Subject: Tracked cargo carrier for our hire fleet

Hello,

We hire machines to nurseries, orchards and building sites, and repair them in our own depots. We need a radio-controlled, electric tracked chassis with a flat cargo deck, about 100 a year. A mid-priced machine suits us, as long as repairs need only ordinary tools and trade parts.

It carries 1,200 kg at 2.5 km/h or more. With that load it climbs 10 degrees, turns on the spot on dry paving and stands on 20 degrees with the power off. It crosses 25 mm stones, keeps 150 mm of ground clearance, and presses on soft ground with no more than 60 kPa on average.

For our gates and trailers, keep it within 2,300 mm long, 1,450 mm wide and 600 kg empty. The deck is at least 1,600 x 1,000 mm and no higher than 850 mm. Our side rails stand on 40 mm square stakes, and loads are tied down with ropes and straps.

Like our other carriers, it runs at 48 V with 6 kW of drive power. Our chargers give 58 V and 30 A. We want an hour and a half of laden driving on the level per charge. It works outdoors all year, so the electrics need IP54.

If the radio drops out or somebody presses a stop button, it halts within a second without throwing its load. A dead machine must be towable. Small fuses must be within reach while the deck is loaded.

We understand that you have machining, sheet metal, welding and coating in house, and regular suppliers for castings, forgings, mouldings, extrusions, gears, rubber, springs, electronics and standard parts.

Regards,
Fleet engineering

---

## What 1,200 kg on tracks asks for

My sum of the groups comes to about 560 kg. I use this figure for loads: 1,760 kg, or 17.3 kN. Rolling resistance is taken as a tenth of the weight.

| Laden case | Torque per track |
|---|---|
| Level: 1.73 kN / 2 x 0.191 m | 165 N m |
| 10 degrees: (3.00 + 1.70 kN) / 2 x 0.191 m | about 450 N m |
| Turn on the spot, friction 0.8 | about 900 N m |

For the turn, the four bogie wheels of a side stand on average 306 mm from the turning centre and the tracks 1.1 m apart. So 0.8 x 17.3 x 0.306 / 1.1 = 3.8 kN per track, or 735 N m, plus rolling.

## Fitting drives and cargo between two tracks

The hull lies between the tracks and the deck over both. The battery sits in the middle of the hull, with the electrics behind it and the drives in front.

| Choice | Taken | Alternative | Why it loses |
|---|---|---|---|
| Steering | a 3 kW motor per track | one 6 kW motor, clutches and brakes | stops a track but can't reverse it, so no turn on the spot |
| Motor position | lengthwise, right-angle gearbox | in line with the sprocket | gearbox, motor, brake and encoder need 409 mm; 378 mm lies between gearbox face and centre line |
| Track width | 200 mm | 150 mm | 63 kPa over 918 mm of ground contact, against 47 |
| Road wheels | sprung bogies | fixed in the frame | one wheel on a stone can take most of a side's 8.6 kN |

## Pulling without loading the gearbox

A motor gives 9.55 N m at 3,000 rpm. Through 71:1 at 90 % that is 610 N m continuously and 1,220 N m briefly; the gearbox is rated at 1,250 N m peak. Twenty teeth at 60 mm pitch give 3.0 km/h.

If the sprocket sat on the gearbox, track pull would load the gearbox's bearings. Instead, a 40 mm shaft runs in two 6208 bearings 88 mm apart, with the sprocket 49 mm outside the outer one. The peak pull of 6.4 kN puts 6.4 x 137 / 88 = 10 kN on that bearing, against about 18 kN static rating; the track's preload comes on top. The gearbox hangs on the shaft, and a torque arm with a rubber bush stops it turning, so nothing needs aligning. The arm's reaction, 1,220 / 0.19 = 6.4 kN, acts 31 mm inboard of the inner bearing and adds at most 6.4 x 31 / 88 = 2.3 kN to the outer one.

The hub has two 63 mm keys. At peak, each sees 30.5 kN over 51 x 3 mm, or 200 MPa. One key would see 400.

## Letting each wheel rise

Each side has five sprung road wheels, two idlers and a top roller. Four road wheels form two bogies, each with one damper between its two bell cranks; the front wheel has its own. A bogie wheel can rise 48 mm. With a centred full load, the most heavily loaded arm has used about 16 mm, which leaves 32 mm for a stone. A lone wheel's rate is 41 x (145 / 121)² = 59 N/mm, so a 25 mm stone adds about 1.5 kN to its 2.5 kN.

The discs run on both sides of the track's guide horns. Aluminium cores carry the axle nut's clamp, because nylon would creep under it.

The arms' pivot sleeves are 56 mm long with a 28 mm bore, which suits a flanged bronze bush from the catalogue. A 30 mm bore would tie the depots to bushes from us.

## Side drag in a turn

A laden turn drags the wheels sideways. Two 30 mm square braces run under the floor from track frame to track frame. With a gusset from each end cross member to the floor, they take this force past the hull's 2 mm side walls. The braces' worst corner reaches about 270 MPa on dry paving, an estimate to be tested. Every turn repeats it, so the fatigue life of the welds must be worked out before release, and the 2 mm wall thickened if it falls short.

Three 50 mm square cross members carry the weight. With 8.6 kN a side acting 130 mm from the hull wall, each sees about 55 MPa if they share evenly.

## Keeping the track on

Both rear idlers sit in slides pushed back by M20 screws. The slides draw in 45 mm to fit a track, and have 15 mm of take-up.

## Deck and hull

Three of the deck's five ribs drop into cradles on the hull, with 2.0 kN at each of six seats. If those three carry a spread load evenly, they see about 25 MPa. The whole load on the middle of one rib is worst on the two ribs without cradles, which span 1.11 m between the side rims: 11.8 kN x 1.11 m / 4 = 3.3 kN m. With 1.5 mm walls that would be about 680 MPa. A hirer may forget to put planks under a small, heavy load, so ribs and side rims have 5 mm walls. The rib then sees about 280 MPa, without counting the deck plate welded on top. S355 yields at 355 MPa, and jolts have still to be added to the sum. With the load at the rib's end, the side rim takes 11.8 kN x 0.61 m / 4 = 1.8 kN m, or about 150 MPa. Small, heavy loads still need planks under them between the ribs, where the 2 mm plate would dent, and on the end rims, which have 1.5 mm walls. Shims take up the difference between the two weldments. The stake pockets are 45 mm square inside.

Four towing eyes lie under the corners of the floor, two at each end, for an A-frame bar from the trade. Each is welded to the floor and a side wall, which it pulls in their own plane; in the middle of an end wall it would bend 2 mm sheet. The drag of the drives is still to be measured, but the pull can't grow beyond the point where the tracks slide. Up 20 degrees on dry paving that is 17.3 x (0.34 + 0.8 x 0.94) = 18.9 kN. Even if one eye takes it all from a bar sloping 10 degrees, 3.3 kN acts 90 mm beyond the floor, and the 50 x 15 mm section sees about 180 MPa. The legs of an A-frame also pull inward, which must be added once the bar is chosen. The welds see 18.9 kN over 2 x 135 x 2 mm, or 35 MPa.

## Pieces for 100 machines a year

At this volume most pieces come from sheet, tube and bar, without tooling.

| Pieces | Material | Process and what it asks |
|---|---|---|
| Deck plate; rims | S235 | punched and folded; sawn tube |
| Hull sheets | S235, 2 mm | laser, folded; tube holes 1 mm oversize |
| Track frames | S355, 5 mm | laser; pivot holes finished in line after welding |
| Cross members, braces, deck ribs | S355 tube | sawn square |
| Towing eyes | S355, 15 mm | laser |
| Swing arms | S355 | laser-cut cheeks, turned hubs; seats bored after welding |
| Pivot pins | 42CrMo4 | turned |
| Wheel discs; cores; axles | PA6; 6061-T6; C45 | turned |
| Tension slides | 6061-T6 | milled |
| Sprockets | 450 HB wear steel, 10 mm | laser from hard plate, so no threads |
| Sprocket hubs, drive shafts | 42CrMo4 | turned, keyed; shafts ground |
| Drive housings | A356 | sand cast, seats turned |
| Guards, lid, hatch, shelf | 5052-H32 | laser; lid folded |
| Buffers | TPU | cut from tube |

Tracks, motors, gearboxes, brakes, dampers, bearings, pivot bushes, battery and controllers are bought.

## Current, stopping and leads

A 48 V, 100 Ah pack feeds two controllers through a 200 A fuse, an isolator and a contactor on 35 mm² cable. Motor leads run through guides on the side walls. Only the lamp leads leave the hull, and they unplug.

Two stop buttons open both channels of a safety relay. The tracks ramp down at 0.15 g: 0.845 / 1.47 = 0.6 s. After 1 s the contactor opens and the spring brakes close. Loss of radio starts the same ramp. Two pull handles hold the brakes off for towing, and a switch at each brake then blocks driving.

## Building and repairing

Each track frame is welded on its own, then jigged to the hull by its pivots. Drives, arms and wheels follow, then tracks, guards, electrics and deck. A rear hatch opens on the small fuses with the load in place. Twelve M10 screws and two lamp plugs free the deck.

An axle ends 37 mm from the hull, which is tight for a spanner on its nut. For a road wheel or its bearings, the fitter takes off the guard and the track, and lowers the whole arm.

## Check against the brief

| Target | Verdict |
|---|---|
| 1,200 kg | to be tested, and only for a load that is spread over the deck or stands on a rib; elsewhere a small, heavy load needs planks. Can you make sure of them on hire? The braces in a turn are the other weak place |
| 2.5 km/h; 48 V, 6 kW | met: 3.0 km/h; two 3 kW motors |
| 10 degree climb | met: 450 of 610 N m |
| Turn on dry paving | met on torque: 900 of 1,220 N m, for seconds |
| Stand on 20 degrees | met: brakes give 10 x 71 = 710 N m per track, enough for 25 degrees |
| 25 mm stones | to be tested: 32 mm left at the bogie wheels, but the lower idler is unsprung and about 10 mm off the ground, so a stone there lifts the tail; the force on its slide and fork must be worked out |
| Clearance 150 mm | met, as clearance is measured standing: the braces are 190 mm up and sink 16 mm under load, which leaves 174 mm. At full bump it is about 141 mm for a moment |
| 60 kPa average | met: 47 kPa |
| 2,300 x 1,450 mm | met: 2,052 mm from lamp hoods to a fully tightened track; 1,300 mm |
| 600 kg | to be weighed: about 560 kg as drawn; the 5 mm walls of ribs and side rims account for 37 kg of it (8.6 m x 4.3 kg/m more than 1.5 mm walls), the towing eyes for 6 kg |
| Deck size and height | met: 1,840 x 1,150 mm, 760 mm high |
| 40 mm stakes; tie-downs | stakes fit the 45 mm pockets, but need a cross hole for the pocket's 8 mm bolt (may yours be drilled?); ten rope hooks and four rings, their strength to be tested |
| 58 V, 30 A charger | met: 50 A socket, 40 A fuse |
| 1.5 hours | about 2.4 by calculation (1.9 kW from 4.6 kWh); to be tested |
| IP54 | to be tested. In frost the LiFePO4 pack must not be charged, so it needs a heater or a warm charging place |
| Stop within 1 s | 0.6 s by calculation, which leaves 0.4 s to notice a lost radio link; that delay must be specified, and the stop is to be tested. The load needs friction of 0.15 on the level but 0.33 down 10 degrees, so its hold on the deck is to be tested too |
| Towing | to be tested: the brakes release by hand, but the tracks still turn gearboxes and motors, whose drag is still to be measured. Two eyes at each end take a rigid A-frame bar and hold the laden machine on a slope by calculation, apart from the legs' inward pull. The bar must be hitched before the brakes are released, as nothing else then holds the machine |
| Small fuses under load | met: through the rear hatch, 280 x 120 mm, with the fuse holders 230 mm inside and the control board's fuses up to 375 mm |
| Ordinary tools, trade parts | missed in part: bearings, pivot bushes, seals and screws are trade parts, but sprockets, wheel discs, pivot pins and buffers come from us, and a road wheel change means taking off track and arm. Would the depots accept these spares from us, and that wheel change? |
| Mid price | not costed; pieces and bought units must be priced for 100 a year |

These weak spots stay open:

- A turn on a 10 degree slope on dry paving needs about 1,170 of the 1,220 N m, with friction only assumed. Do your hirers turn laden on slopes? If so, it needs stronger gear motors.
- Long turns on dry paving draw about 210 A through the 200 A fuse, from a pack rated at 150 A with 300 A peaks. The control board must slow such turns, which cuts the pack's current, and end them before the motors overheat, as their torque stays the same.
- Turning 2,800 wheel discs a year is slow; a mould should be priced.

design.py (build123d, millimetres) builds the pieces and their assembly, and ends with product, the parts list, where each made piece names the folder of its shop programs. Its other words: bodies: what moves as one, the first standing still; joins: how the copies of a body hold; joints: a tree, each at 0 in the pose drawn; flexible: thin and springy; stops: copies that meet at the end of a range; loops: pins that close a linkage; couples: gears, screws, belts and cables; followers: pushed along until they touch; rolls: how it runs on the floor; springs: their two ends; cables: drawn only; order: each copy with the way it comes from, and how far; show: about six seconds of the product at work; along: threaded on before the wire is fixed; carries: the load of its use; yearly: how many are made in a year; spec: the ratings, loads, sizes and flows of such a product; drives: what moves each axis; tools: tool points with their payload. Part 1 of 4:

FILE: design.py
"""Tracked cargo chassis: two rubber tracks on sprung bogies, a closed hull with the drives, and a flat deck.

x is forward (the lamps), y left, z up. Across a track, v runs outward from its middle plane.
"""
import math
from functools import cache

from build123d import *


X, Y, Z = Vector(1, 0, 0), Vector(0, 1, 0), Vector(0, 0, 1)
SIDES = {-1: "right", 1: "left"}
WELD_GAP = 0.2  # between a cut or turned piece and the hole that locates it for welding
TUBE_GAP, TUBE_FLOAT = 1, 1  # for tube to EN 10219 (sides within 0.5, corners from 1.6 walls); the float is for the pitch of several tubes, their bow and twist
EDGE = 0.5  # lead-in chamfer
ROUTED_EDGE, BRUSHED_EDGE = 0.4, 0.3  # cut edges that a hand meets are broken: on the router if the piece is flat, else by brush before it is folded or welded
CLEARANCE = {3: 3.4, 4: 4.5, 5: 5.5, 6: 6.6, 8: 9, 10: 11, 12: 13.5}  # ISO 273 medium
THREAD_PITCH = {3: 0.5, 4: 0.7, 5: 0.8, 6: 1, 8: 1.25, 10: 1.5, 12: 1.75, 20: 2.5}
CLINCH = {4: (5.4, 7.9, 2), 5: (6.4, 8.7, 2), 6: (8.7, 11, 4)}  # shank, body, height

# Rubber track 200 x 60 x 76
TRACK_Y, TRACK_W, TRACK_PITCH, TRACK_LINKS = 550, 200, 60, 76
CARCASS, CORD_DEPTH, LUG_H, TRACK_BEVEL = 20, 14, 22, 5
LUG_PHASE = -78  # along the track from the top of the sprocket
LUG_FOOT = ((-26, 100), (26, 100), (26, 68), (48, 60), (48, 11), (-26, 11))  # along, across
LUG_TOP = ((-9, 91), (9, 91), (9, 58), (31, 50), (31, 17), (-9, 17))
HORN_H, HORN_V, HORN_FOOT, HORN_TOP = 35, 23, (44, 22), (20, 12)
SIPE, SIPE_DEPTH, EDGE_SIPES, LUG_SIPES = 3, 1.5, (-13, 0, 13), (-6, 0, 6)  # grooves in the edge between two lugs, and up each lug's end
WINDOW = (31, 16)  # for the sprocket's teeth

# Wheels, as (x, z)
WHEEL_D, ROLLER_D = 200, 140
WHEEL_Z = LUG_H + CARCASS + WHEEL_D / 2
BOGIE_X, BOGIE_HALF = (-437, 175), 153
FRONT_WHEEL, LOWER_IDLER, UPPER_IDLER = (648, 164), (-888, 150), (-736, 494)
TOP_RUN = UPPER_IDLER[1] + WHEEL_D / 2
ROLLER = (5, TOP_RUN - ROLLER_D / 2)
DISC_V, DISC_W, DISH_DEPTH, DISH_RIM, DISH_SLOPE, DISC_EDGE = 38, 34, 10, 20, 20, 3
DISH_V = DISC_V + DISC_W - DISH_DEPTH
DISC_BORE, DISC_PRESS, DISC_FLANGE, DISC_RECESS, DISC_PLAY, DISC_SHIELD = 34, 0.1, 56, 3, 0.4, 1  # the metal core of a disc
PLATE_RIM_T, PLATE_RIM_GAP, PLATE_BOSS_D, PLATE_BOSS_T, PLATE_NOSE = 2, 1, 80, (6, 12), 44  # the back of a disc's plate: the boss thickens from its edge to its flat nose
PLATE_RIM_V, PLATE_BOSS_V, PLATE_V = (DISH_V - thickness for thickness in (PLATE_RIM_T, *PLATE_BOSS_T))
WHEEL_BORE, WHEEL_SEAT, WHEEL_BEARING_W = 25, 52, 15  # bearing 6205-2RS
WHEEL_PRESS, WHEEL_FLOAT = 0.02, 0.6  # the outer rings are a light press in their seats, and only one meets a shoulder
HUB_SEAT = WHEEL_SEAT - WHEEL_PRESS
HUB_D, HUB_COLLAR, HUB_HALF, HUB_BORE = 63, 67, 35, 46
WAIST_D, WAIST_BORE, WAIST_HALF, WAIST_WEB = 43, 35, 9, 5
SEAT_V = HUB_HALF - WHEEL_BEARING_W
AXLE_HEAD, AXLE_HEAD_H, AXLE_THREAD, AXLE_TAIL = 34, 5, 20, 31
AXLE_SHORT, AXLE_RELIEF, AXLE_RELIEF_W = 2, 16.4, 4  # the shank ends short of the nut's washer, in a relief after DIN 76
AXLE_KEY, AXLE_KEY_DEPTH, AXLE_HOLE, AXLE_HOLE_DEPTH = 12, 12, 12.3, 112  # for a 12 mm hexagon key
AXLE_CAP_T, AXLE_CAP_L, AXLE_CAP_PRESS = 1.5, 20, 0.1
SPACER_D, SPACER_BORE = 32, 25.2

# Suspension: bell cranks in two bogies a side that share a damper, and one at the front
PIVOT_HALF, PIVOT_Z, FRONT_PIVOT = 32, 260, (508, 254)
BOGIE_DAMPER = dict(length=340, spring=58, wire=9, coils=15.5, cylinder=180, tip=152)
FRONT_DAMPER = dict(length=240, spring=58, wire=10, coils=10, cylinder=130, tip=112)
DAMPER_Z, FRONT_DAMPER_SLOPE = 405, 28
CRANK_T, CRANK_V, CRANK_PIVOT_R, CRANK_HUB_R, CRANK_EYE_R, CRANK_SLOT = 6, 13, 30, 41, 17, (66, 28)
WEB_T, WEB_L, WEB_AT = 3, 90, (25, 80)  # between a crank's cheeks; from the pivot, out to the leg's back and along it
BOGIE_EYE, BOGIE_KNEE, KNEE_R, FRONT_EYE = (BOGIE_DAMPER["length"] / 2 - PIVOT_HALF, DAMPER_Z - PIVOT_Z), (118, 85), 20, (15, 125)
BOGIE_CRANK = dict(wheel=(BOGIE_HALF - PIVOT_HALF, WHEEL_Z - PIVOT_Z), lever=(BOGIE_KNEE, KNEE_R), eye=BOGIE_EYE, crotch=24, bump=20)
FRONT_CRANK = dict(wheel=(FRONT_WHEEL[0] - FRONT_PIVOT[0], FRONT_WHEEL[1] - FRONT_PIVOT[1]), lever=(FRONT_EYE, CRANK_EYE_R), eye=FRONT_EYE, crotch=12, bump=15)
SLEEVE_D, SLEEVE_COLLAR, SLEEVE_HALF, SLEEVE_BORE = 40, 44, 28, 28
PIVOT_D, PIVOT_PLAY, PIN_IN, PIN_OUT = 25, 0.05, 37, 45
BUSH_L, BUSH_FLANGE, BUSH_FLANGE_T, BUSH_PRESS = 20, 35, 1.5, 0.06  # wrapped bush ISO 3547, 25 x 28 x 21.5 with its flange
BUSH_BORE = PIVOT_D + 0.05  # as sold; pressing it in closes it to the pivot's size
GREASE_THREAD, GREASE_WAY, GREASE_TAP, GREASE_CROSS = 6, 5, 9, 3
KEEPER_L, KEEPER_H, KEEPER_T, KEEPER_BITE, KEEPER_SCREW, KEEPER_PITCH = 56, 22, 5, 4, 5, 36  # after DIN 15058
KEEPER_PLAY = 0.1
KEEPER_Z = PIVOT_D / 2 - KEEPER_BITE + KEEPER_H / 2
STOP_PIN, STOP_PIN_WALL, BUFFER_D, FRONT_STOP_REACH = 20, 4, 50, 68  # spring pin ISO 8752
STOP_PAD_T, STOP_PAD_W, STOP_PAD_L = 5, 40, 54
EYE_BOLT, EYE_HOLE, EYE_SLEEVE, EYE_D, EYE_W, EYE_PLAY, ANCHOR_SPACER = 12, 12.2, 18, 30, 24, 0.1, 20
SPRING_SEAT, SEAT_T, CYLINDER_D, ROD_D = 32, 4, 32, 12

# Track frame: two plates a side on three cross members
FRAME_T, FRAME_V, FRAME_TOP, FRAME_BOTTOM, FRAME_CORNER = 5, 30, 520, 244, 10
FRAME_OUT = FRAME_V + FRAME_T
FRAME_NOSE = ((520, FRAME_TOP), (577, 332), (606, 292), (606, 262), (560, 222), (470, 222), (440, FRAME_BOTTOM))
FRAME_SKIRT = 110  # half its length at the frame's lower edge; under each bogie it runs down to a saddle over the brace
STRUT_W, STRUT_T, STRUT_Z = 30, 3, 298  # between the plates, over each bogie's pivots
FRAME_WINDOWS = (
    ((-627, 372), (-247, 372), (-247, 495), (-445, 495), (-460, 470), (-510, 470), (-510, 529), (-604, 529), (-604, 438), (-627, 425)),  # lets a spanner at the upper adjuster
    ((-220, 372), (-42, 372), (-42, 470), (-65, 495), (-220, 495)),
    ((-15, 372), (365, 372), (365, 464), (290, 464), (275, 495), (205, 495), (190, 464), (156, 464), (141, 495), (75, 495), (50, 464), (-15, 464)),
    ((392, 372), (455, 372), (470, 352), (545, 352), (513, 464), (485, 464), (470, 495), (392, 495)),
    ((-765, 372), (-657, 372), (-657, 430), (-735, 430)),
    ((-820, 268), (-745, 268), (-745, 345), (-780, 345)),
    ((-550, 280), (-510, 280), (-490, 305), (-384, 305), (-364, 280), (-324, 280), (-324, 345), (-550, 345)),
    ((62, 280), (102, 280), (122, 305), (228, 305), (248, 280), (288, 280), (288, 345), (62, 345)),
    ((-255, 272), (-180, 272), (-180, 345), (-255, 345)),
    ((-84, 272), (-8, 272), (-8, 345), (-84, 345)),
)
CROSS_X, CROSS_Z, CROSS_TUBE, CROSS_WALL, CROSS_R, CROSS_PROUD = (-694, -132, 427), 322, 50, 2.5, 5, 5
BRACE_TUBE, BRACE_WALL, BRACE_R, FLOOR_RIB_X = 30, 2, 4, -25  # under the floor: a brace at each bogie, and a rib
SADDLE_H, SADDLE_TOP, SADDLE_FOOT = 24, 100, 52  # the side walls reach down to straddle each of them, and the frame plates the braces
GUSSET_X, GUSSET_T, GUSSET_TOP, GUSSET_FOOT, GUSSET_LAP = CROSS_X[::2], 2, 150, 70, 20  # from the middle of the end cross members to the floor
TOW_L, TOW_W, TOW_T, TOW_HOLE, TOW_OUT = 250, 50, 15, 22, 115  # the towing eyes reach out past the floor's ends

# Tensioners: a slide in a fork of the frame, pushed back by a screw
SLIDE_BACK, SLIDE_FRONT, SLIDE_TOP, PAD_H, SLIDE_PLAY = 40, 36, 42, 64, 0.5
TIGHTEN, TAKE_UP, SLACKEN = 7, 15, 45
FORK_BACK, FORK_H, FORK_RAIL, FORK_CORNER, FORK_WEB = 32, 106, 270, 5, 25
DOWEL_D, DOWEL_AT, NOTCH_DEPTH = 8, (13, SLIDE_TOP), 4.5
NOTCH = (DOWEL_AT[0] - DOWEL_D / 2 - SLACKEN, DOWEL_AT[0] + DOWEL_D / 2 + TAKE_UP)
BLOCK_T, BLOCK_H, TENSION_SCREW, TENSION_L = 20, 50, 20, (100, 130)  # the lower and the upper screw
FORK_END = SLIDE_FRONT + SLACKEN + FORK_CORNER + 1
BLOCK_X = (FORK_END - FORK_CORNER, FORK_END + FORK_WEB)  # the lower fork is short: its nut and screw head stand in the gap between idler and road wheel
BRIDGE_L, BRIDGE_T, BRIDGE_Z, FORK_FLOOR_L, FORK_FLOOR_T = 80, 8, 55, 90, 12  # bridge, post and floor box the lower fork in
FORK_SLOT = PAD_H + WELD_GAP
POST_Z = (-FORK_SLOT / 2 - FORK_FLOOR_T, BRIDGE_Z + BRIDGE_T / 2)  # its foot clears the track's horns with the road wheel at full bump
FORK_NOSE, FORK_THROAT, FORK_HAUNCH = BLOCK_X[0] + BLOCK_T + 4, 38, 215  # the plates end behind the lock nut, and arch over the spanner
SLIDE_WAY = (1, -1)  # each slide's flange and notch face the body of the frame: up on the lower, down on the upper

# Side guard
GUARD_T, GUARD_V, GUARD_TOP, GUARD_BOTTOM = 3, 88, 530, 120
GUARD_HEEL, GUARD_REAR_LEAN, GUARD_FRONT_LEAN, GUARD_CORNERS = -983, 25.5, 34.5, (65, 45, 30)
SCALLOP_R, SCALLOP_DEPTH, TOP_SCALLOP_R, TOP_SCALLOP_DEPTH = 133, 40, 118, 34
SLANT_START, SLANT_PITCH, SLANT_COUNT, SLANT_ANGLE, SLANT_W, SLANT_L = (-845, 211), 78.6, 20, 59, 22, 81
SLANT_SHORT = {1: 57, 2: 57, 8: 48, 9: 48, 16: 38}  # beside the screws
DIAMOND_START, DIAMOND_PITCH, DIAMOND_COUNT, DIAMOND, DIAMOND_R = (-313, 403), 94.6, 6, (50, 126), 5
VENT_X, VENT_Z, VENT_STEP, VENT_ROWS, VENT = (-628, -439, 365, 554), 457, (-31.5, -47), 3, (114, 20)
RING_R, RING_W, RING_SWEEP, RING_EYE = 52, 18, 50, 30
GUARD_POSTS, GUARD_LOW_Z = ((-484, 488), (173, 488), (503, 488)), 280
GUARD_SCREWS = (*GUARD_POSTS, *((x, GUARD_LOW_Z) for x in CROSS_X))
GUARD_SCREW, STANDOFF_D, STANDOFF_PILOT, STANDOFF_TAP = 8, 16, 10, 18
BRACKET_W, BRACKET_T, BRACKET_R, BRACKET_START, BRACKET_DROP = 30, 5, 5, 20, 32
BRACKET_Z = CROSS_Z - CROSS_TUBE / 2 + CROSS_WALL

# Drive; y is taken from the middle of the machine
TEETH, TOOTH_H, TOOTH_FOOT, TOOTH_TIP, TOOTH_R, SPROCKET_T = 20, 15, 26, 12, 3, 10
PITCH_R = TEETH * TRACK_PITCH / (2 * math.pi)
ROOT_R = round(PITCH_R - CORD_DEPTH)
SPROCKET = (758, TOP_RUN - ROOT_R)
SPROCKET_PILOT, SPROCKET_PLAY, SPROCKET_CIRCLE, SPROCKET_SCREW, SPROCKET_SCREWS = 70, 0.2, 100, 12, 6
SPROCKET_BOSS, SPROCKET_RIM, SPOKE_W, SPOKE_ROOT = 136, 308, 24, 15
SHAFT_D, SHAFT_COLLAR, SHAFT_SLIP, SHAFT_START, SHAFT_END, SHAFT_SCREW, SHAFT_TAP = 40, 48, 0.04, 243, 581, 12, 28
JOURNAL = SHAFT_D + 0.01  # middle of k6
KEY_W, KEY_H, KEY_SEAT, KEYWAY_TOP = 12, 8, 5, 23.3  # DIN 6885 A
HUB_KEY_L, HUB_KEY_Y, GEARBOX_KEY_L = 63, 546, 125
DRIVE_SEAT, DRIVE_BEARING_W, DRIVE_RING = 80, 18, 54  # bearing 6208
DRIVE_BEARING_Y = (404, 492)
CIRCLIP_GROOVE, CIRCLIP_W, CIRCLIP_T, CIRCLIP_BORE = 83.5, 2.65, 2.5, 72  # DIN 472, 80
HOUSING_D, HOUSING_START, HOUSING_END, HOUSING_FLANGE, HOUSING_FLANGE_T, HOUSING_LIP = 96, 397, 522, 150, 12, 68
HOUSING_CIRCLE, HOUSING_SCREW, HOUSING_SCREWS, HOUSING_GASKET_T, HOUSING_PLAY = 126, 8, 8, 0.5, 0.1
SEAL_SEAT, SEAL_W, HUB_NOSE, HUB_FLANGE, HUB_FLANGE_T = 72, 8, 55, 124, 15  # shaft seal 55 x 72 x 8
HUB_START, HUB_END = DRIVE_BEARING_Y[1] + DRIVE_BEARING_W, SHAFT_END + 1
END_WASHER, END_WASHER_T = 56, 6
DRIVE_PLATE_T, DRIVE_PLATE_R, TIES, TIE_TUBE, TIE_WALL, TIE_R, TIE_LOBE = 10, 82, ((650, 285), (835, 555)), 40, 2, 4, 37
DRIVE_PLATE_TOE = 110
GEARBOX_D, GEARBOX_W, GEARBOX_NECK, RATIO = 200, 130, 140, 71
GEARBOX_PILOT, GEARBOX_CIRCLE, GEARBOX_SCREW, GEARBOX_SCREWS, GEARBOX_TAP = 110, 140, 10, 6, 20
HOLLOW_D, HOLLOW_PROUD, HOLLOW_START, SHAFT_SPACER = 55, 6, SHAFT_START - 1, (50, 40.2)  # the gearbox's hollow shaft
GEARBOX_BACK = HOLLOW_START + HOLLOW_PROUD
GEARBOX_Y, MOTOR_Y = GEARBOX_BACK + GEARBOX_W, GEARBOX_BACK + GEARBOX_W / 2
TORQUE_L, TORQUE_ANGLE, TORQUE_T, TORQUE_R, TORQUE_EYE_R, TORQUE_PLAY = 190, 100, 8, 86, 38, 0.4
TORQUE_PIN, TORQUE_COLLAR, TORQUE_LOBE, TORQUE_BUSH, TORQUE_BUSH_L = 25, 36, 32, 50, (24, 30)  # the bush's outer and inner sleeve
TORQUE_Y = GEARBOX_Y + TORQUE_T / 2
MOTOR_FLANGE, MOTOR_FLANGE_T, MOTOR_PILOT, MOTOR_CIRCLE, MOTOR_SCREW = 130, 12, 110, 145, 8  # 130 servo flange
MOTOR_D, MOTOR_L, MOTOR_SHAFT, MOTOR_TAIL = 124, 200, 22, 15
MOTOR_POSTS, MOTOR_POST_TOP, THERMISTOR_AT = (-150, -110, -70), 92, -185
BRAKE_D, BRAKE_L, BRAKE_CIRCLE, BRAKE_SCREW = 106, 48, 90, 6
BRAKE_LEVER, BRAKE_LEVER_BAR, BRAKE_LEVER_BACK = (36, 110), (16, 8), 38  # its eye is pulled 10 toward the motor
ABUTMENT_T, ABUTMENT_BORE, ABUTMENT_EYE_R = 3, 70, 14
BRAKE_FACE = -MOTOR_L - ABUTMENT_T
BRAKE_BACK, LEVER_FACE = BRAKE_FACE - BRAKE_L, BRAKE_FACE - BRAKE_LEVER_BACK + BRAKE_LEVER_BAR[1] / 2
ADJUSTER, ADJUSTER_L, ADJUSTER_HEAD, ADJUSTER_OUT, ADJUSTER_NUT, BOWDEN_WIRE, BOWDEN_SHEATH = 6, 28, 10, 13, 3.2, 2, 5
SWITCH_AT, SWITCH_THREAD, SWITCH_BARREL, SWITCH_BODY, SWITCH_PLUNGER, SWITCH_GAP = (BRAKE_LEVER[0], 78), 12, 20, (18, 28), 6, 0.5
ENCODER_D, ENCODER_L, ENCODER_HOLES, ENCODER_SCREW = 44, 28, 58, 4
MOTOR_NM, MOTOR_RPM, GEARBOX_EFFICIENCY = 9.55, 3000, 0.9

# Hull
HULL_T, HULL_HALF, HULL_REAR, HULL_FRONT = 2, 420, -900, 892
HULL_FLOOR, HULL_TOP, HULL_LIP, BEND_R = 220, 676, 32, 2
HULL_OUTLINE = ((HULL_REAR, HULL_TOP), (HULL_REAR, 400), (-760, HULL_FLOOR), (780, HULL_FLOOR), (HULL_FRONT, 310), (HULL_FRONT, HULL_TOP))
HULL_IN = HULL_HALF - HULL_T
HULL_MID = (HULL_REAR + HULL_FRONT) / 2
LID_T, LID_INSET, LID_SCREW, LID_SCREW_IN, LID_SCREW_PITCH, LID_FOLD, LID_PLAY = 1.5, 4, 6, 19, 330, 14, 1
FOAM_T, FOAM_SQUEEZED, LID_SPACER = 6, 4, (12, 6.4)
LID_Z = HULL_TOP + FOAM_SQUEEZED
LID_L, LID_W = HULL_FRONT - HULL_REAR - 2 * LID_INSET, 2 * (HULL_HALF - LID_INSET)
LID_SIDE_X = [HULL_MID + (k - 2.5) * LID_SCREW_PITCH for k in range(6)]
LID_SIDE_SCREWS = [(x, s * (HULL_HALF - LID_SCREW_IN)) for s in SIDES for x in LID_SIDE_X]
LID_END_SCREWS = [(x, s * LID_SCREW_PITCH / 2) for x in (HULL_REAR + LID_SCREW_IN, HULL_FRONT - LID_SCREW_IN) for s in SIDES]
GUIDE_X, GUIDE_Z, GUIDE_H, GUIDE_DEPTH, GUIDE_ROD, GUIDE_R, GUIDE_PITCH = (-90, 110, 290), 578, 100, 28, 6, 10, 14
HATCH, HATCH_Z, HATCH_LAP, HATCH_T, HATCH_R = (280, 120), 495, 28, 2, 15  # in the rear wall
HATCH_SCREWS = [(a * (HATCH[0] + HATCH_LAP) / 2, b * (HATCH[1] + HATCH_LAP) / 2) for a in (-1, 0, 1) for b in (-1, 1)]
PANEL_Z, STOP_Y, STOP_HOLE, ISOLATOR_Y, ANTENNA_Y, ANTENNA_THREAD, SOCKET_Z = 622, 330, 22.3, -90, 90, 8, 470
RELEASE_Y, RELEASE_Z, RELEASE_THREAD, RELEASE_HOLE, RELEASE_TAIL = MOTOR_Y + BRAKE_LEVER[0], 515, 12, 12.3, 30  # the brakes' handles, reached from beside the tracks
PANEL_FLANGE, PANEL_FLANGE_T, PANEL_HOLE, PANEL_PITCH, PANEL_SCREW = 70, 4, 50, 54, 4
FAN_AT, OUTLET_AT, FAN_FLANGE, FAN_HOLE, FAN_PITCH, FAN_DEPTH, OUTLET_DEPTH, VENT_LOUVRE = (-270, 520), (0, 585), 150, 125, 136, 70, 18, 10
LAMP_SOCKET_Y, LAMP_SOCKET_Z, LAMP_SOCKET, LAMP_SOCKET_HOLE, LAMP_SOCKET_TAIL, LAMP_PLUG_OUTLET = 120, 620, 12, 12.3, 10, (28, 20)

# Deck
DECK_L, DECK_W, DECK_Z, DECK_T, DECK_SKIRT = 1840, 1150, 757, 2, 15
TREAD_PITCH, TREAD, TREAD_H, TREAD_MARGIN = (64, 65), (28, 5), 1, 24
TREAD_BANDS, TREAD_BAND_ROWS = 6, 6
RIM_H, RIM_W, RIM_WALL, RIM_R = 60, 40, 1.5, 3
RIB_WALL, RIB_R = 5, 10  # ribs and side rims: the whole load may stand on one rib
RIM_Z = DECK_Z - RIM_H / 2
RIB_X, RIB_Z = (-614, -307, 0, 307, 614), DECK_Z - RIM_H  # of the rim's tube
POCKET, POCKET_WALL, POCKET_R, POCKET_GAP, CORNER_CUT, STRAP_T = 50, 2.5, 3, 5, 35, 2
POCKET_START = 48.25  # from the deck's corner: the round edges of its two pockets meet, and are welded from inside
POCKET_MID, POCKET_END = POCKET_START + POCKET / 2, POCKET_START + POCKET
STAKE_BOLT, STAKE_HOLE, STAKE_THREAD, STAKE_TAIL, STAKE_HEAD = 8, 8.2, 6, 11, (13, 5.5)  # ISO 7379
HOOK_X, HOOK_Y, HOOK_Z, HOOK_ROD, HOOK_R, HOOK_OUT, HOOK_DROP = (-600, 0, 600), 330, 732, 8, 12, 3, 36
LASH_ROD, LASH_R, LASH_OUT, LASH_IN, LASH_OFF = 6, 21, 5, POCKET_WALL, 14
FOOT_X, FOOT_W, FOOT_T, FOOT_BOTTOM, FOOT_GRIP = RIB_X[::2], 72, 6, 650, 20
FOOT_SCREW, FOOT_SCREW_Z, FOOT_SCREW_PITCH, FOOT_SLOT, FOOT_WASHER, SHIM_T = 10, 668, 40, 17, (20, 10.5, 2), 3
DECK_PAD_T, DECK_PAD_BOTTOM, CRADLE_H, CRADLE_PLAY, CRADLE_FLARE = 10, 642, 14, 2, 5
FOOT_Y = HULL_HALF + DECK_PAD_T + SHIM_T
LAMP_Y, LAMP_Z, LAMP_D, LAMP_L, LAMP_STUD, LAMP_LEAD_Z, LAMP_LEAD_HOLE = 229, 689, 68, 32, 8, 662, 10
LAMP_PLATE, LAMP_PLATE_T, HOOD_FLANGE, HOOD_FLANGE_T, HOOD_HOLES, HOOD_SCREW = 100, 6, 92, 3, 72, 5
HOOD_D, HOOD_WALL, HOOD_L, HOOD_BROW, HOOD_SLANT = 76, 2, 78, 22, 40
SHIELD_W, SHIELD_OUT, SHIELD_Z, SHIELD_DROP, SHIELD_T = 390, 46, 720, 22, 2

# Battery and electrics
BATTERY, BATTERY_X, BATTERY_POSTS = (270, 520, 220), 75, ((-100, -60), (-100, 60))
TRAY_T, TRAY_PLAY, TRAY_H, TRAY_FLANGE, TRAY_SCREW, TRAY_LEDGE = 2, 1, 50, 32, 6, 40
BATTERY_STRAP_Y, BATTERY_STRAP_W, BATTERY_PAD_L = 170, 30, 240
TRAY_HALF = BATTERY[0] / 2 + TRAY_PLAY + TRAY_T
TRAY_SCREW_X = TRAY_HALF + TRAY_FLANGE / 2
BATTERY_Z = HULL_FLOOR + HULL_T + TRAY_T
SHELF_W, SHELF_T, SHELF_SCREW, SHELF_SCREW_Y, UNIT_SCREW, UNIT_FOOT_T = 560, 3, 6, (-260, 0, 260), 5, 4
SHELF_PAD, SHELF_PAD_T = 24, 10
SHELF_Z = CROSS_Z + CROSS_TUBE / 2 + SHELF_PAD_T + SHELF_T
POST_D, POST_H, SOCKET, SOCKET_H = 12, 16, (16, 10), 8
UNITS = {  # on the shelf: places, body, screws, power posts, sockets
    "Controller": dict(at=((-280, -205), (-280, 205)), body=(200, 120, 60), screws=((-110, -45), (110, -45), (-110, 45), (110, 45)), posts=((-80, 0), (-45, 0), (20, 0), (50, 0), (80, 0)), sockets=((-12, 0), (-80, 42), (-80, -42))),
    "Fuse": dict(at=((-230, -75),), body=(100, 40, 34), screws=((-60, 0), (60, 0)), posts=((30, 0), (-30, 0)), sockets=()),
    "Busbar": dict(at=((-400, -45), (-270, 75)), body=(120, 30, 24), screws=((-70, 0), (70, 0)), posts=((-48, 0), (-24, 0), (24, 0), (48, 0), (0, 0)), sockets=()),
    "Contactor": dict(at=((-570, -190),), body=(66, 66, 62), screws=((-43, 0), (43, 0)), posts=((-15, -14), (15, -14)), sockets=((0, 20),)),
    "Converter": dict(at=((-510, 205),), body=(110, 80, 36), screws=((-65, 0), (65, 0)), posts=((40, -22), (40, 22)), sockets=((-40, -15), (-40, 15), (-10, -15))),
    "Converter fuse": dict(at=((-670, -110),), body=(50, 20, 22), screws=((-35, 0), (35, 0)), posts=((15, 0), (-15, 0)), sockets=()),
    "Charge fuse": dict(at=((-670, -145),), body=(50, 20, 22), screws=((-35, 0), (35, 0)), posts=((15, 0), (-15, 0)), sockets=()),
    "Stop relay": dict(at=((-580, -60),), body=(100, 45, 70), screws=((-60, 0), (60, 0)), posts=(), sockets=((-38, 11), (-19, 11), (19, 11), (38, 11), (-38, -11), (19, -11), (38, -11), (-19, -11), (0, 11))),
    "Receiver": dict(at=((-630, 215),), body=(52, 34, 16), screws=((-36, 0), (36, 0)), posts=(), sockets=((14, 0), (-14, 0))),
}
BOARD, BOARD_T, BOARD_AT, BOARD_HOLES, BOARD_LIFT, BOARD_SCREW, BOARD_HOLE, BOARD_STANDOFF = (130, 90), 1.6, (-590, 40), (120, 80), 7, 3, 3.2, 4.2
BOARD_Z, BOARD_CORNER = SHELF_Z + BOARD_LIFT, 3
BOARD_PLUGS = {  # middle of each socket
    "supply": (-45, 34), "stop": (-45, -34), "contactor": (-24, -34), "right brake": (-3, -34), "left brake": (18, -34),
    "right lamp": (-24, 34), "left lamp": (-3, 34), "receiver": (42, 34), "right can": (56, -16), "left can": (56, 12), "battery can": (56, -2),
}


# Layout that follows from the sizes

def polar(length, angle, start=(0, 0)):
    return start[0] + length * math.cos(math.radians(angle)), start[1] + length * math.sin(math.radians(angle))


def bearing_of(a, b=(0, 0)):
    """The direction from b to a, in degrees."""
    return math.degrees(math.atan2(a[1] - b[1], a[0] - b[0]))


def flank(a, ra, b, rb):
    """The angle between the line from a to b and the normal of a tangent to both circles."""
    return math.degrees(math.acos((ra - rb) / math.dist(a, b)))


def flanks(crank):
    """The normals of the two edges that face each other across a crank's crotch: the lever's, then the leg's."""
    lever, wheel = crank["lever"], crank["wheel"]
    return bearing_of(lever[0]) - flank((0, 0), CRANK_PIVOT_R, *lever), bearing_of(wheel) + flank((0, 0), CRANK_PIVOT_R, wheel, CRANK_HUB_R)


def arm_at(pivot, way, crank, stop, reach=None):
    """One swing arm; way is 1 if its wheel leads the pivot, -1 if it trails.

    The pad on its lever rests on a round stop, and the pad on its leg meets one at full bump. Without a reach, both share one stop.
    """
    (lever, leg), bump, clear = flanks(crank), crank["bump"], CRANK_PIVOT_R + STOP_PAD_T + stop / 2
    along = reach or clear * math.tan(math.radians(leg + bump - lever) / 2)
    stops = [polar(along, lever + 90, polar(clear, lever)), polar(along, leg + bump - 90, polar(clear, leg + bump))][:2 if reach else 1]
    wheel, eye, *stops = [(pivot[0] + way * x, pivot[1] + z) for x, z in (crank["wheel"], crank["eye"], *stops)]
    pads = [Rot(Z=normal) * Pos(CRANK_PIVOT_R + STOP_PAD_T / 2, turn * along) for normal, turn in ((lever, 1), (leg, -1))]
    web = Rot(Z=2 * bearing_of(crank["wheel"]) - leg) * Pos(*WEB_AT) * Rot(Y=90)
    return dict(pivot=pivot, way=way, bump=bump, wheel=wheel, eye=eye, stops=stops, pads=pads, web=web)


ARMS = [arm_at((x + way * PIVOT_HALF, PIVOT_Z), way, BOGIE_CRANK, BUFFER_D) for x in BOGIE_X for way in (-1, 1)]
ARMS.append(arm_at(FRONT_PIVOT, 1, FRONT_CRANK, STOP_PIN, FRONT_STOP_REACH))
STOP_PINS = [at for arm in ARMS for at in arm["stops"]]
ANCHOR = polar(FRONT_DAMPER["length"], 180 - FRONT_DAMPER_SLOPE, ARMS[4]["eye"])
DAMPERS = [(ARMS[0]["eye"], ARMS[1]["eye"]), (ARMS[2]["eye"], ARMS[3]["eye"]), (ANCHOR, ARMS[4]["eye"])]
IDLERS = [LOWER_IDLER, UPPER_IDLER]
WHEELS = [arm["wheel"] for arm in ARMS] + IDLERS + [ROLLER]
KEEPER_SCREWS = [(arm["pivot"][0] + way * KEEPER_PITCH / 2, arm["pivot"][1] + KEEPER_Z) for arm in ARMS for way in (-1, 1)]
DOWELS = [(x + DOWEL_AT[0], z + way * DOWEL_AT[1]) for (x, z), way in zip(IDLERS, SLIDE_WAY)]
HOUSING_HOLES = [polar(HOUSING_CIRCLE / 2, 360 * (k + 0.5) / HOUSING_SCREWS) for k in range(HOUSING_SCREWS)]
GEARBOX_HOLES = [polar(GEARBOX_CIRCLE / 2, 360 * k / GEARBOX_SCREWS) for k in range(GEARBOX_SCREWS)]
TORQUE_EYE = polar(TORQUE_L, TORQUE_ANGLE)
KEYS = (("Gearbox key", GEARBOX_KEY_L, MOTOR_Y, 0), ("Key", HUB_KEY_L, HUB_KEY_Y, 0), ("Key", HUB_KEY_L, HUB_KEY_Y, 180))  # length, y and angle
FLOOR_TUBE_X = (*BOGIE_X, FLOOR_RIB_X)
GUIDE_HOLES = [(x, GUIDE_Z + way * GUIDE_H / 2) for x in GUIDE_X for way in (-1, 1)]
FOOT_SCREWS = [(x + way * FOOT_SCREW_PITCH / 2, FOOT_SCREW_Z) for x in FOOT_X for way in (-1, 1)]
UNIT_SCREWS = [(x + dx, y + dy) for unit in UNITS.values() for x, y in unit["at"] for dx, dy in unit["screws"]]
SHELF_SCREWS = [(x, y) for x in CROSS_X[:2] for y in SHELF_SCREW_Y]
TRAY_SCREWS = [(way * TRAY_SCREW_X, s * BATTERY_STRAP_Y) for s in SIDES for way in (-1, 1)]
CORNERS = [(a, b) for a in (-1, 1) for b in (-1, 1)]


def square(pitch, centre=(0, 0)):
    """Four holes about a centre; pitch is one size or two."""
    along, across = pitch if isinstance(pitch, tuple) else (pitch, pitch)
    return [(centre[0] + a * along / 2, centre[1] + b * across / 2) for a, b in CORNERS]


def tread_spots():
    """The deck's lentils as (x, y, angle), clear of the folds and the corner notches."""
    half_x, half_y, step = DECK_L / 2 - TREAD_MARGIN, DECK_W / 2 - TREAD_MARGIN, POCKET + POCKET_GAP
    spots = [(i * TREAD_PITCH[0] / 2, (j + 0.5) * TREAD_PITCH[1] / 2, -45 if i % 2 else 45) for j in range(-20, 21) for i in range(-30, 31) if (i + j) % 2 == 0]
    inside = [(half_x - abs(x), half_y - abs(y)) for x, y, _ in spots]
    return [spot for spot, edges in zip(spots, inside) if min(edges) >= 0 and (min(edges) >= step or max(edges) >= step + POCKET)]


# The track's inner face wraps these circles clockwise, from the top of the sprocket.
WRAP = [(SPROCKET, ROOT_R), *((at, WHEEL_D / 2) for at in (FRONT_WHEEL, WHEELS[3], WHEELS[0], LOWER_IDLER, UPPER_IDLER))]
RUNS = [bearing_of(b, a) + flank(a, ra, b, rb) for (a, ra), (b, rb) in zip(WRAP, WRAP[1:] + WRAP[:1])]  # outward normal of each straight
ARCS = [(at, r, RUNS[k - 1], (RUNS[k - 1] - RUNS[k]) % 360) for k, (at, r) in enumerate(WRAP)]  # centre, radius, start, sweep
STRAIGHTS = [math.dist(polar(ra, n, a), polar(rb, n, b)) for (a, ra), (b, rb), n in zip(WRAP, WRAP[1:] + WRAP[:1], RUNS)]
CORD_LENGTH = sum(STRAIGHTS) + sum(math.radians(sweep) * (r + CORD_DEPTH) for _, r, _, sweep in ARCS)
TOOTH_ANGLE = RUNS[-1] - math.degrees((LUG_PHASE + TRACK_PITCH / 2) / PITCH_R)


def on_track(distance):
    """The plane on the track's inner face so far along its cords: x runs along it, z points out of the loop."""
    distance %= CORD_LENGTH
    for (at, r, start, sweep), straight in zip(ARCS, STRAIGHTS):
        turn = min(math.degrees(distance / (r + CORD_DEPTH)), sweep)
        distance -= math.radians(turn) * (r + CORD_DEPTH)
        if distance <= straight:
            x, z = polar(distance, start - turn - 90, polar(r, start - turn, at))
            out = polar(1, start - turn)
            return Plane((x, 0, z), x_dir=(out[1], 0, -out[0]), z_dir=(out[0], 0, out[1]))
        distance -= straight


# Sketches and features that many pieces share

def section(*rows):
    """Half the section of a round piece about Z, from rows of (diameter, z) or (diameter, z, chamfer)."""
    corners, points = [(row[0] / 2, row[1]) for row in rows], []
    for k, (row, corner) in enumerate(zip(rows, corners)):
        neighbours = (corners[k - 1], corners[(k + 1) % len(rows)])
        points += [polar(row[2], bearing_of(other, corner), corner) for other in neighbours] if len(row) > 2 else [corner]
    with BuildSketch(Plane.XZ) as sketch:
        Polygon(*points, align=None)
    return sketch.sketch


def rounded(points, radius):
    """A polygon with all its corners rounded."""
    with BuildSketch() as sketch:
        add(Face(Wire.make_polygon(points)))
        fillet(sketch.vertices(), radius)
    return sketch.sketch


def link(a, ra, b, rb):
    """Two circles and the tangents between them."""
    way, side = bearing_of(b, a), flank(a, ra, b, rb)
    with BuildSketch() as sketch:
        Polygon(polar(ra, way - side, a), polar(rb, way - side, b), polar(rb, way + side, b), polar(ra, way + side, a), align=None)
        for centre, radius in ((a, ra), (b, rb)):
            with Locations(centre):
                Circle(radius)
    return sketch.sketch


def folded(points, thickness, radius=BEND_R):
    """The section of a bent sheet that lies to the left of a line of points, with one inner radius."""
    ways = [bearing_of(b, a) for a, b in zip(points, points[1:])]
    turns = [0, *((b - a + 180) % 360 - 180 for a, b in zip(ways, ways[1:])), 0]
    left = [polar(thickness / math.cos(math.radians(turn / 2)), way + 90 + turn / 2, point) for point, way, turn in zip(points, ways[:1] + ways, turns)]
    with BuildSketch() as sketch:
        Polygon(*points, *left[::-1], align=None)
        for right_point, left_point, turn in list(zip(points, left, turns))[1:-1]:
            fillet(nearest(sketch, right_point), radius + thickness * (turn > 0))
            fillet(nearest(sketch, left_point), radius + thickness * (turn < 0))
    return sketch.sketch


def nearest(sketch, point):
    return sketch.vertices().sort_by_distance((*point, 0))[0]


def box_tube(width, height, wall, radius):
    with BuildSketch() as sketch:
        RectangleRounded(width, height, radius)
        RectangleRounded(width - 2 * wall, height - 2 * wall, radius - wall, mode=Mode.SUBTRACT)
    return sketch.sketch


def tube_hole(size, wall, spare=0):
    """The hole for a square tube as it is sold. The tube lies on its lower edge, and the welding jig sets it sideways."""
    with BuildSketch() as sketch:
        with Locations((0, TUBE_GAP / 2)):
            RectangleRounded(size + TUBE_GAP + spare, size + TUBE_GAP, 1.6 * wall)
    return sketch.sketch


def holes(points, diameter):
    """Round holes in the sketch being drawn."""
    with Locations(*points):
        Circle(diameter / 2, mode=Mode.SUBTRACT)


def rod(diameter, start, end, plane=Plane.XY, points=((0, 0),), mode=Mode.ADD):
    """Cylinders square to a plane, in the part being built."""
    with Locations(*(plane * Pos(x, y, (start + end) / 2) for x, y in points)):
        Cylinder(diameter / 2, abs(end - start), mode=mode)


def bore(diameter, start, end, plane=Plane.XY, points=((0, 0),)):
    rod(diameter, start, end, plane, points, Mode.SUBTRACT)


def block(x, y, z, mode=Mode.ADD):
    """A box between three pairs of limits, in the part being built."""
    with Locations(tuple(sum(pair) / 2 for pair in (x, y, z))):
        Box(*(abs(b - a) for a, b in (x, y, z)), mode=mode)


def both(size):
    return -size / 2, size / 2


def drilled(diameter, mouth, floor):
    """Rows for the end of a blind hole along Z, from the drill's 140 degree point to the full diameter at the floor."""
    point = math.copysign(diameter / 2 * math.tan(math.radians(20)), floor - mouth)
    return (0, floor + point), (diameter, floor)


def make_ring(outside, inside, start, end, edge=0):
    """A plain ring about Z: washers, spacers and bearing rings."""
    with BuildPart() as part:
        rod(outside, start, end)
        bore(inside, start, end)
        if edge:
            chamfer(part.edges().filter_by(GeomType.CIRCLE), edge)
    return part.part


def break_edges(part, thickness, size, openings=False):
    """Chamfers a sheet's outline on both skins, and its openings if asked, in the part being built. A size of 0 leaves it as cut."""
    if size:
        cut = part.faces().filter_by(lambda face: 2 * face.area < thickness * face.outer_wire().length)
        rims = set(cut.edges())
        chamfer([edge for skin in part.faces() - cut for edge in (skin if openings else skin.outer_wire()).edges() if edge in rims], size)


SIDE_VIEW = Plane.XZ  # sketches in (x, z)
ALONG_Y = Plane((0, 0, 0), x_dir=(1, 0, 0), z_dir=(0, 1, 0))  # sketches in (x, -z)


# Deck

def plain_deck_plate(edge=BRUSHED_EDGE):
    """Notched for the stake pockets and folded over the rim."""
    half_x, half_y, top = DECK_L / 2, DECK_W / 2, DECK_T
    near, far = POCKET + POCKET_GAP, 2 * POCKET + POCKET_GAP
    with BuildPart() as part:
        with BuildSketch():
            for cut_x, cut_y in ((BEND_R, far), (near, near), (far, BEND_R)):
                Rectangle(DECK_L - 2 * cut_x, DECK_W - 2 * cut_y)
        extrude(amount=top)
        for turn, half, length in ((0, half_x, half_y), (90, half_y, half_x), (180, half_x, half_y), (270, half_y, half_x)):
            skirt = folded(((half + top, -DECK_SKIRT), (half + top, top), (half - near / 2, top)), DECK_T)
            extrude(Rot(0, 0, turn) * (SIDE_VIEW * skirt), length - far, both=True)
        break_edges(part, DECK_T, edge)
    return part.part


def make_deck_plate():
    """The folded plate with its tread: each lentil is raised from below, so both skins take its shape. The skins are patterned band by band, between two rows."""
    with BuildPart() as lentil:
        with BuildSketch():
            SlotOverall(TREAD[0] + 2 * TREAD_H, TREAD[1] + 2 * TREAD_H)
        extrude(amount=TREAD_H, taper=45)
    foot, *crown = lentil.faces().sort_by(Axis.Z)
    *faces, under, top = plain_deck_plate().faces().sort_by(SortBy.AREA)
    width = TREAD_BAND_ROWS * TREAD_PITCH[1] / 2
    for skin in (under, top):
        for k in range(TREAD_BANDS):
            middle, z = (k - (TREAD_BANDS - 1) / 2) * width, skin.center().Z
            band = (skin & Face.make_rect(DECK_L, width, Plane((0, middle, z)))).face()
            places = [Location((x, y, z), angle) for x, y, angle in tread_spots() if abs(y - middle) < width / 2]
            faces += [Face(band.outer_wire(), [place * foot.outer_wire() for place in places]), *(place * face for place in places for face in crown)]
    with BuildPart() as part:
        add(Solid(Shell(faces)), clean=False)
    return part.part


def rim_tube(length, hooks, wall=RIM_WALL, radius=RIM_R):
    """Along Z, with Y up; the hooks pass through both walls."""
    with BuildPart() as part:
        extrude(box_tube(RIM_W, RIM_H, wall, radius), length / 2, both=True)
        chamfer([edge for end in part.faces().filter_by(Axis.Z) for edge in end.outer_wire().edges()], BRUSHED_EDGE)
        bore(HOOK_ROD + WELD_GAP, *both(RIM_W), Plane.YZ, [(HOOK_Z - RIM_Z, at) for at in hooks])
    return part.part


def make_side_rim():
    return rim_tube(DECK_L - 2 * POCKET_END, HOOK_X, RIB_WALL, RIB_R)


def make_end_rim():
    return rim_tube(DECK_W - 2 * POCKET_END, (-HOOK_Y, HOOK_Y))


def make_deck_rib():
    with BuildPart() as part:
        extrude(box_tube(RIM_W, RIM_H, RIB_WALL, RIB_R), DECK_W / 2 - RIM_W, both=True)
    return part.part


def make_side_pocket():
    """Takes a rail's stake, which the bolt holds."""
    with BuildPart() as part:
        extrude(box_tube(POCKET, POCKET, POCKET_WALL, POCKET_R), RIM_H / 2, both=True)
        bore(STAKE_HOLE, *both(POCKET), ALONG_Y)
    return part.part


def make_end_pocket():
    """Takes a stake as the side pocket does; the lashing ring's legs end flush with its inside."""
    with BuildPart() as part:
        extrude(box_tube(POCKET, POCKET, POCKET_WALL, POCKET_R), RIM_H / 2, both=True)
        bore(LASH_ROD + WELD_GAP, 0, POCKET, Plane.YZ, [(LASH_OFF, way * LASH_R) for way in (-1, 1)])
        bore(STAKE_HOLE, *both(POCKET), Plane.YZ)
    return part.part


def make_corner_strap():
    """Closes the corner between two pockets; the origin is the corner that it cuts off."""
    with BuildPart() as part:
        extrude(folded(((0, -POCKET_START), (0, -CORNER_CUT), (-CORNER_CUT, 0), (-POCKET_START, 0)), STRAP_T), RIM_H / 2, both=True)
    return part.part


def bent_rod(diameter, radius, points):
    """A rod in the XZ plane through points, bent at one radius."""
    with BuildPart() as part:
        with BuildLine(SIDE_VIEW) as path:
            FilletPolyline(*points, radius=radius)
        with BuildSketch(Plane(path.line @ 0, z_dir=path.line % 0)):
            Circle(diameter / 2)
        sweep(path=path.line)
    return part.part


def make_rope_hook():
    out = HOOK_OUT + HOOK_R
    return bent_rod(HOOK_ROD, HOOK_R, ((-RIM_W, 0), (out, 0), (out, -HOOK_R - HOOK_DROP)))


def make_lashing_ring():
    with BuildPart() as part:
        with BuildLine(SIDE_VIEW) as path:
            Line((-LASH_IN, LASH_R), (LASH_OUT, LASH_R))
            ThreePointArc((LASH_OUT, LASH_R), (LASH_OUT + LASH_R, 0), (LASH_OUT, -LASH_R))
            Line((LASH_OUT, -LASH_R), (-LASH_IN, -LASH_R))
        with BuildSketch(Plane((-LASH_IN, 0, LASH_R), z_dir=(1, 0, 0))):
            Circle(LASH_ROD / 2)
        sweep(path=path.line)
    return part.part


def make_deck_foot():
    """Straddles a rib and holds it down in its cradle; the origin is under the rib."""
    with BuildPart() as part:
        with BuildSketch():
            add(rounded(((-FOOT_W / 2, FOOT_BOTTOM - RIB_Z), (FOOT_W / 2, FOOT_BOTTOM - RIB_Z), (FOOT_W / 2, FOOT_GRIP), (-FOOT_W / 2, FOOT_GRIP)), FOOT_T))
            with Locations((0, RIM_H / 2)):
                RectangleRounded(RIM_W + TUBE_GAP, RIM_H, 1.6 * RIB_WALL, mode=Mode.SUBTRACT)
            with Locations(*((at, FOOT_SCREW_Z - RIB_Z) for at in both(FOOT_SCREW_PITCH))):
                SlotOverall(FOOT_SLOT, CLEARANCE[FOOT_SCREW], mode=Mode.SUBTRACT)
        extrude(amount=FOOT_T / 2, both=True)
    return part.part


def make_deck_shim():
    """Fills the gap that lets a foot down past its pad; the fitter takes the thickness that suits the two weldments."""
    with BuildPart() as part:
        with BuildSketch():
            RectangleRounded(FOOT_W, 2 * (FOOT_SCREW_Z - FOOT_BOTTOM), FOOT_T)
            holes([(at, 0) for at in both(FOOT_SCREW_PITCH)], CLEARANCE[FOOT_SCREW])
        extrude(amount=SHIM_T / 2, both=True)
    return part.part


def make_lamp_plate():
    with BuildPart() as part:
        with BuildSketch():
            RectangleRounded(LAMP_PLATE, LAMP_PLATE, 10)
            holes([(0, 0)], CLEARANCE[LAMP_STUD])
            holes([(0, LAMP_LEAD_Z - LAMP_Z)], LAMP_LEAD_HOLE)
            holes(square(HOOD_HOLES), HOOD_SCREW)
        extrude(amount=LAMP_PLATE_T)
    return part.part


def make_hood_flange():
    with BuildPart() as part:
        with BuildSketch():
            RectangleRounded(HOOD_FLANGE, HOOD_FLANGE, 10)
            holes([(0, 0)], HOOD_D - 2 * HOOD_WALL)
            holes(square(HOOD_HOLES), CLEARANCE[HOOD_SCREW])
        extrude(amount=HOOD_FLANGE_T)
    return part.part

def make_lamp_hood():
    """A tube along Z, cut back on a slant below its brow."""
    with BuildPart() as part:
        rod(HOOD_D, 0, HOOD_L)
        bore(HOOD_D - 2 * HOOD_WALL, 0, HOOD_L)
        split(bisect_by=Plane((0, HOOD_BROW, HOOD_L), z_dir=(0, *polar(1, 90 + HOOD_SLANT))), keep=Keep.BOTTOM)
    return part.part


def make_rear_shield(edge=BRUSHED_EDGE):
    """Keeps rain and falling cargo off the switches; it stands out along +X."""
    inset = SHIELD_T + BEND_R
    with BuildPart() as part:
        hood = folded(((SHIELD_W / 2, -SHIELD_DROP), (SHIELD_W / 2, 0), (-SHIELD_W / 2, 0), (-SHIELD_W / 2, -SHIELD_DROP)), SHIELD_T)
        extrude(Plane.YZ * hood, SHIELD_OUT - inset - SHIELD_T, dir=(1, 0, 0))
        lip = folded(((SHIELD_OUT, -SHIELD_DROP), (SHIELD_OUT, 0), (0, 0)), SHIELD_T)
        extrude(SIDE_VIEW * lip, SHIELD_W / 2 - inset - SHIELD_T, both=True)
        break_edges(part, SHIELD_T, edge)
    return part.part


# Hull

def make_hull_belly():
    """Rear wall, floor and front wall in one fold, with a lip at each end for the lid."""
    rear, front = Plane.YZ.offset(HULL_REAR), Plane.YZ.offset(HULL_FRONT - HULL_T)
    with BuildPart() as part:
        wall = folded(((HULL_REAR + HULL_LIP, HULL_TOP), *HULL_OUTLINE, (HULL_FRONT - HULL_LIP, HULL_TOP)), HULL_T)
        extrude(SIDE_VIEW * wall, HULL_IN, both=True)
        bore(CLINCH[LID_SCREW][0], HULL_TOP - HULL_T, HULL_TOP, points=LID_END_SCREWS)
        bore(STOP_HOLE, 0, HULL_T, rear, [(STOP_Y, PANEL_Z)])
        bore(STOP_HOLE, 0, HULL_T, front, [(-STOP_Y, PANEL_Z)])
        bore(RELEASE_HOLE, 0, HULL_T, front, [(s * RELEASE_Y, RELEASE_Z) for s in SIDES])
        with BuildSketch(rear):
            with Locations((0, HATCH_Z)):
                RectangleRounded(*HATCH, HATCH_R)
        extrude(amount=HULL_T, mode=Mode.SUBTRACT)
        bore(CLINCH[LID_SCREW][0], 0, HULL_T, rear, [(y, HATCH_Z + z) for y, z in HATCH_SCREWS])
        bore(ANTENNA_THREAD + WELD_GAP, 0, HULL_T, rear, [(ANTENNA_Y, PANEL_Z)])
        bore(LAMP_SOCKET_HOLE, 0, HULL_T, front, [(s * LAMP_SOCKET_Y, LAMP_SOCKET_Z) for s in SIDES])
        for plane, centre in ((rear, FAN_AT), (front, OUTLET_AT)):
            with BuildSketch(plane):
                with Locations(centre):
                    RectangleRounded(FAN_HOLE, FAN_HOLE, 12)
            extrude(amount=HULL_T, mode=Mode.SUBTRACT)
            bore(CLEARANCE[PANEL_SCREW], 0, HULL_T, plane, square(FAN_PITCH, centre))
        for plane, centre in ((rear, (ISOLATOR_Y, PANEL_Z)), (front, (0, SOCKET_Z))):
            bore(PANEL_HOLE, 0, HULL_T, plane, [centre])
            bore(CLEARANCE[PANEL_SCREW], 0, HULL_T, plane, square(PANEL_PITCH, centre))
    return part.part


def hull_side(hand, edge):
    """A side wall, its outer face at y = 0 and its lip toward hand * y."""
    start, end = HULL_REAR + HULL_LIP + 1, HULL_FRONT - HULL_LIP - 1
    relief = HULL_TOP - BEND_R - 2 * HULL_T
    with BuildSketch() as wall:
        add(rounded(HULL_OUTLINE, BEND_R + HULL_T))
        with Locations(*((x, HULL_FLOOR) for x in FLOOR_TUBE_X)):
            Polygon((-SADDLE_FOOT / 2, -SADDLE_H), (SADDLE_FOOT / 2, -SADDLE_H), (SADDLE_TOP / 2, 0), (-SADDLE_TOP / 2, 0), align=None)
            with Locations((TUBE_GAP / 2, -BRACE_TUBE / 2)):  # the tube is clamped against the saddle's rear flank
                RectangleRounded(BRACE_TUBE + TUBE_GAP, BRACE_TUBE, 1.6 * BRACE_WALL, mode=Mode.SUBTRACT)
        with Locations((HULL_MID, HULL_TOP)):
            Rectangle(end - start + 2 * HULL_T, 2 * (HULL_TOP - relief), mode=Mode.SUBTRACT)
        with Locations(*((x, CROSS_Z) for x in CROSS_X)):
            add(tube_hole(CROSS_TUBE, CROSS_WALL), mode=Mode.SUBTRACT)
        holes([SPROCKET], HOUSING_D + 2)
        holes([(SPROCKET[0] + x, SPROCKET[1] + z) for x, z in HOUSING_HOLES], CLEARANCE[HOUSING_SCREW])
        holes(GUIDE_HOLES, GUIDE_ROD + WELD_GAP)
    with BuildPart() as part:
        extrude(SIDE_VIEW * wall.sketch, HULL_T, dir=(0, 1, 0))
        lip = folded(((HULL_LIP, HULL_TOP), (0, HULL_TOP), (0, relief)), HULL_T)
        extrude(Plane.YZ.offset(start) * lip, end - start, dir=(1, 0, 0))
        bore(CLINCH[LID_SCREW][0], HULL_TOP - HULL_T, HULL_TOP, points=[(x, LID_SCREW_IN) for x in LID_SIDE_X])
        break_edges(part, HULL_T, edge)
        if hand < 0:
            mirror(about=Plane.XZ, mode=Mode.REPLACE)
    return part.part


def make_right_side(edge=BRUSHED_EDGE):
    return hull_side(1, edge)


def make_left_side(edge=BRUSHED_EDGE):
    return hull_side(-1, edge)


def lid_holes():
    return [(x - HULL_MID, y) for x, y in LID_SIDE_SCREWS + LID_END_SCREWS]


def make_lid(edge=BRUSHED_EDGE):
    """Its folds keep the gasket squeezed between the screws: down over the end walls, and up beside the deck's feet."""
    half_x, half_y = (HULL_FRONT - HULL_REAR) / 2 + LID_PLAY + LID_T, LID_W / 2
    with BuildPart() as part:
        ends = folded(((half_x, LID_T - LID_FOLD), (half_x, LID_T), (-half_x, LID_T), (-half_x, LID_T - LID_FOLD)), LID_T)
        extrude(SIDE_VIEW * ends, half_y - BEND_R - 2 * LID_T, both=True)
        sides = folded(((-half_y, LID_FOLD), (-half_y, 0), (half_y, 0), (half_y, LID_FOLD)), LID_T)
        extrude(Plane.YZ * sides, DECK_L / 2 - RIM_W - 10, both=True)
        bore(CLEARANCE[LID_SCREW], 0, LID_T, points=lid_holes())
        break_edges(part, LID_T, edge)
    return part.part


def make_lid_gasket():
    width = HULL_LIP - LID_INSET
    with BuildPart() as part:
        with BuildSketch():
            RectangleRounded(LID_L, LID_W, 10)
            RectangleRounded(LID_L - 2 * width, LID_W - 2 * width, 5, mode=Mode.SUBTRACT)
            holes(lid_holes(), LID_SPACER[0] + EDGE)
        extrude(amount=FOAM_T)
    return part.part


def make_hatch(edge=ROUTED_EDGE):
    """Opens on the small fuses, the stop relay and the control board, with the deck and its load in place."""
    with BuildPart() as part:
        with BuildSketch():
            RectangleRounded(HATCH[0] + 2 * HATCH_LAP, HATCH[1] + 2 * HATCH_LAP, HATCH_R)
            holes(HATCH_SCREWS, CLEARANCE[LID_SCREW])
        extrude(amount=HATCH_T)
        break_edges(part, HATCH_T, edge, openings=True)
    return part.part


def make_hatch_gasket():
    with BuildPart() as part:
        with BuildSketch():
            RectangleRounded(HATCH[0] + 2 * HATCH_LAP, HATCH[1] + 2 * HATCH_LAP, HATCH_R)
            RectangleRounded(*HATCH, HATCH_R, mode=Mode.SUBTRACT)
            holes(HATCH_SCREWS, LID_SPACER[0] + EDGE)
        extrude(amount=FOAM_T)
    return part.part


def cross_tube():
    return box_tube(CROSS_TUBE, CROSS_TUBE, CROSS_WALL, CROSS_R)


def make_cross_member():
    """Along Z. It has no holes, as its ends are open to the weather."""
    with BuildPart() as part:
        extrude(cross_tube(), TRACK_Y + FRAME_OUT + CROSS_PROUD, both=True)
    return part.part


def make_floor_gusset():
    """Laps a cross member and stands on the floor. It hands the side force of a turn to the floor, past the side walls' sheet."""
    height = CROSS_Z - HULL_FLOOR - HULL_T
    right = ((GUSSET_FOOT / 2, 0), (GUSSET_TOP / 2, height - GUSSET_LAP), (GUSSET_TOP / 2, height))
    with BuildPart() as part:
        with BuildSketch():
            add(rounded((*right, *((-x, y) for x, y in right[::-1])), GUSSET_T))
        extrude(amount=GUSSET_T)
    return part.part


def make_shelf_pad():
    with BuildPart() as part:
        with BuildSketch():
            RectangleRounded(SHELF_PAD, SHELF_PAD, 4)
            holes([(0, 0)], SHELF_SCREW)
        extrude(amount=SHELF_PAD_T)
    return part.part


def make_tie_tube():
    with BuildPart() as part:
        extrude(box_tube(TIE_TUBE, TIE_TUBE, TIE_WALL, TIE_R), HULL_IN - DRIVE_PLATE_T / 2, both=True)
    return part.part
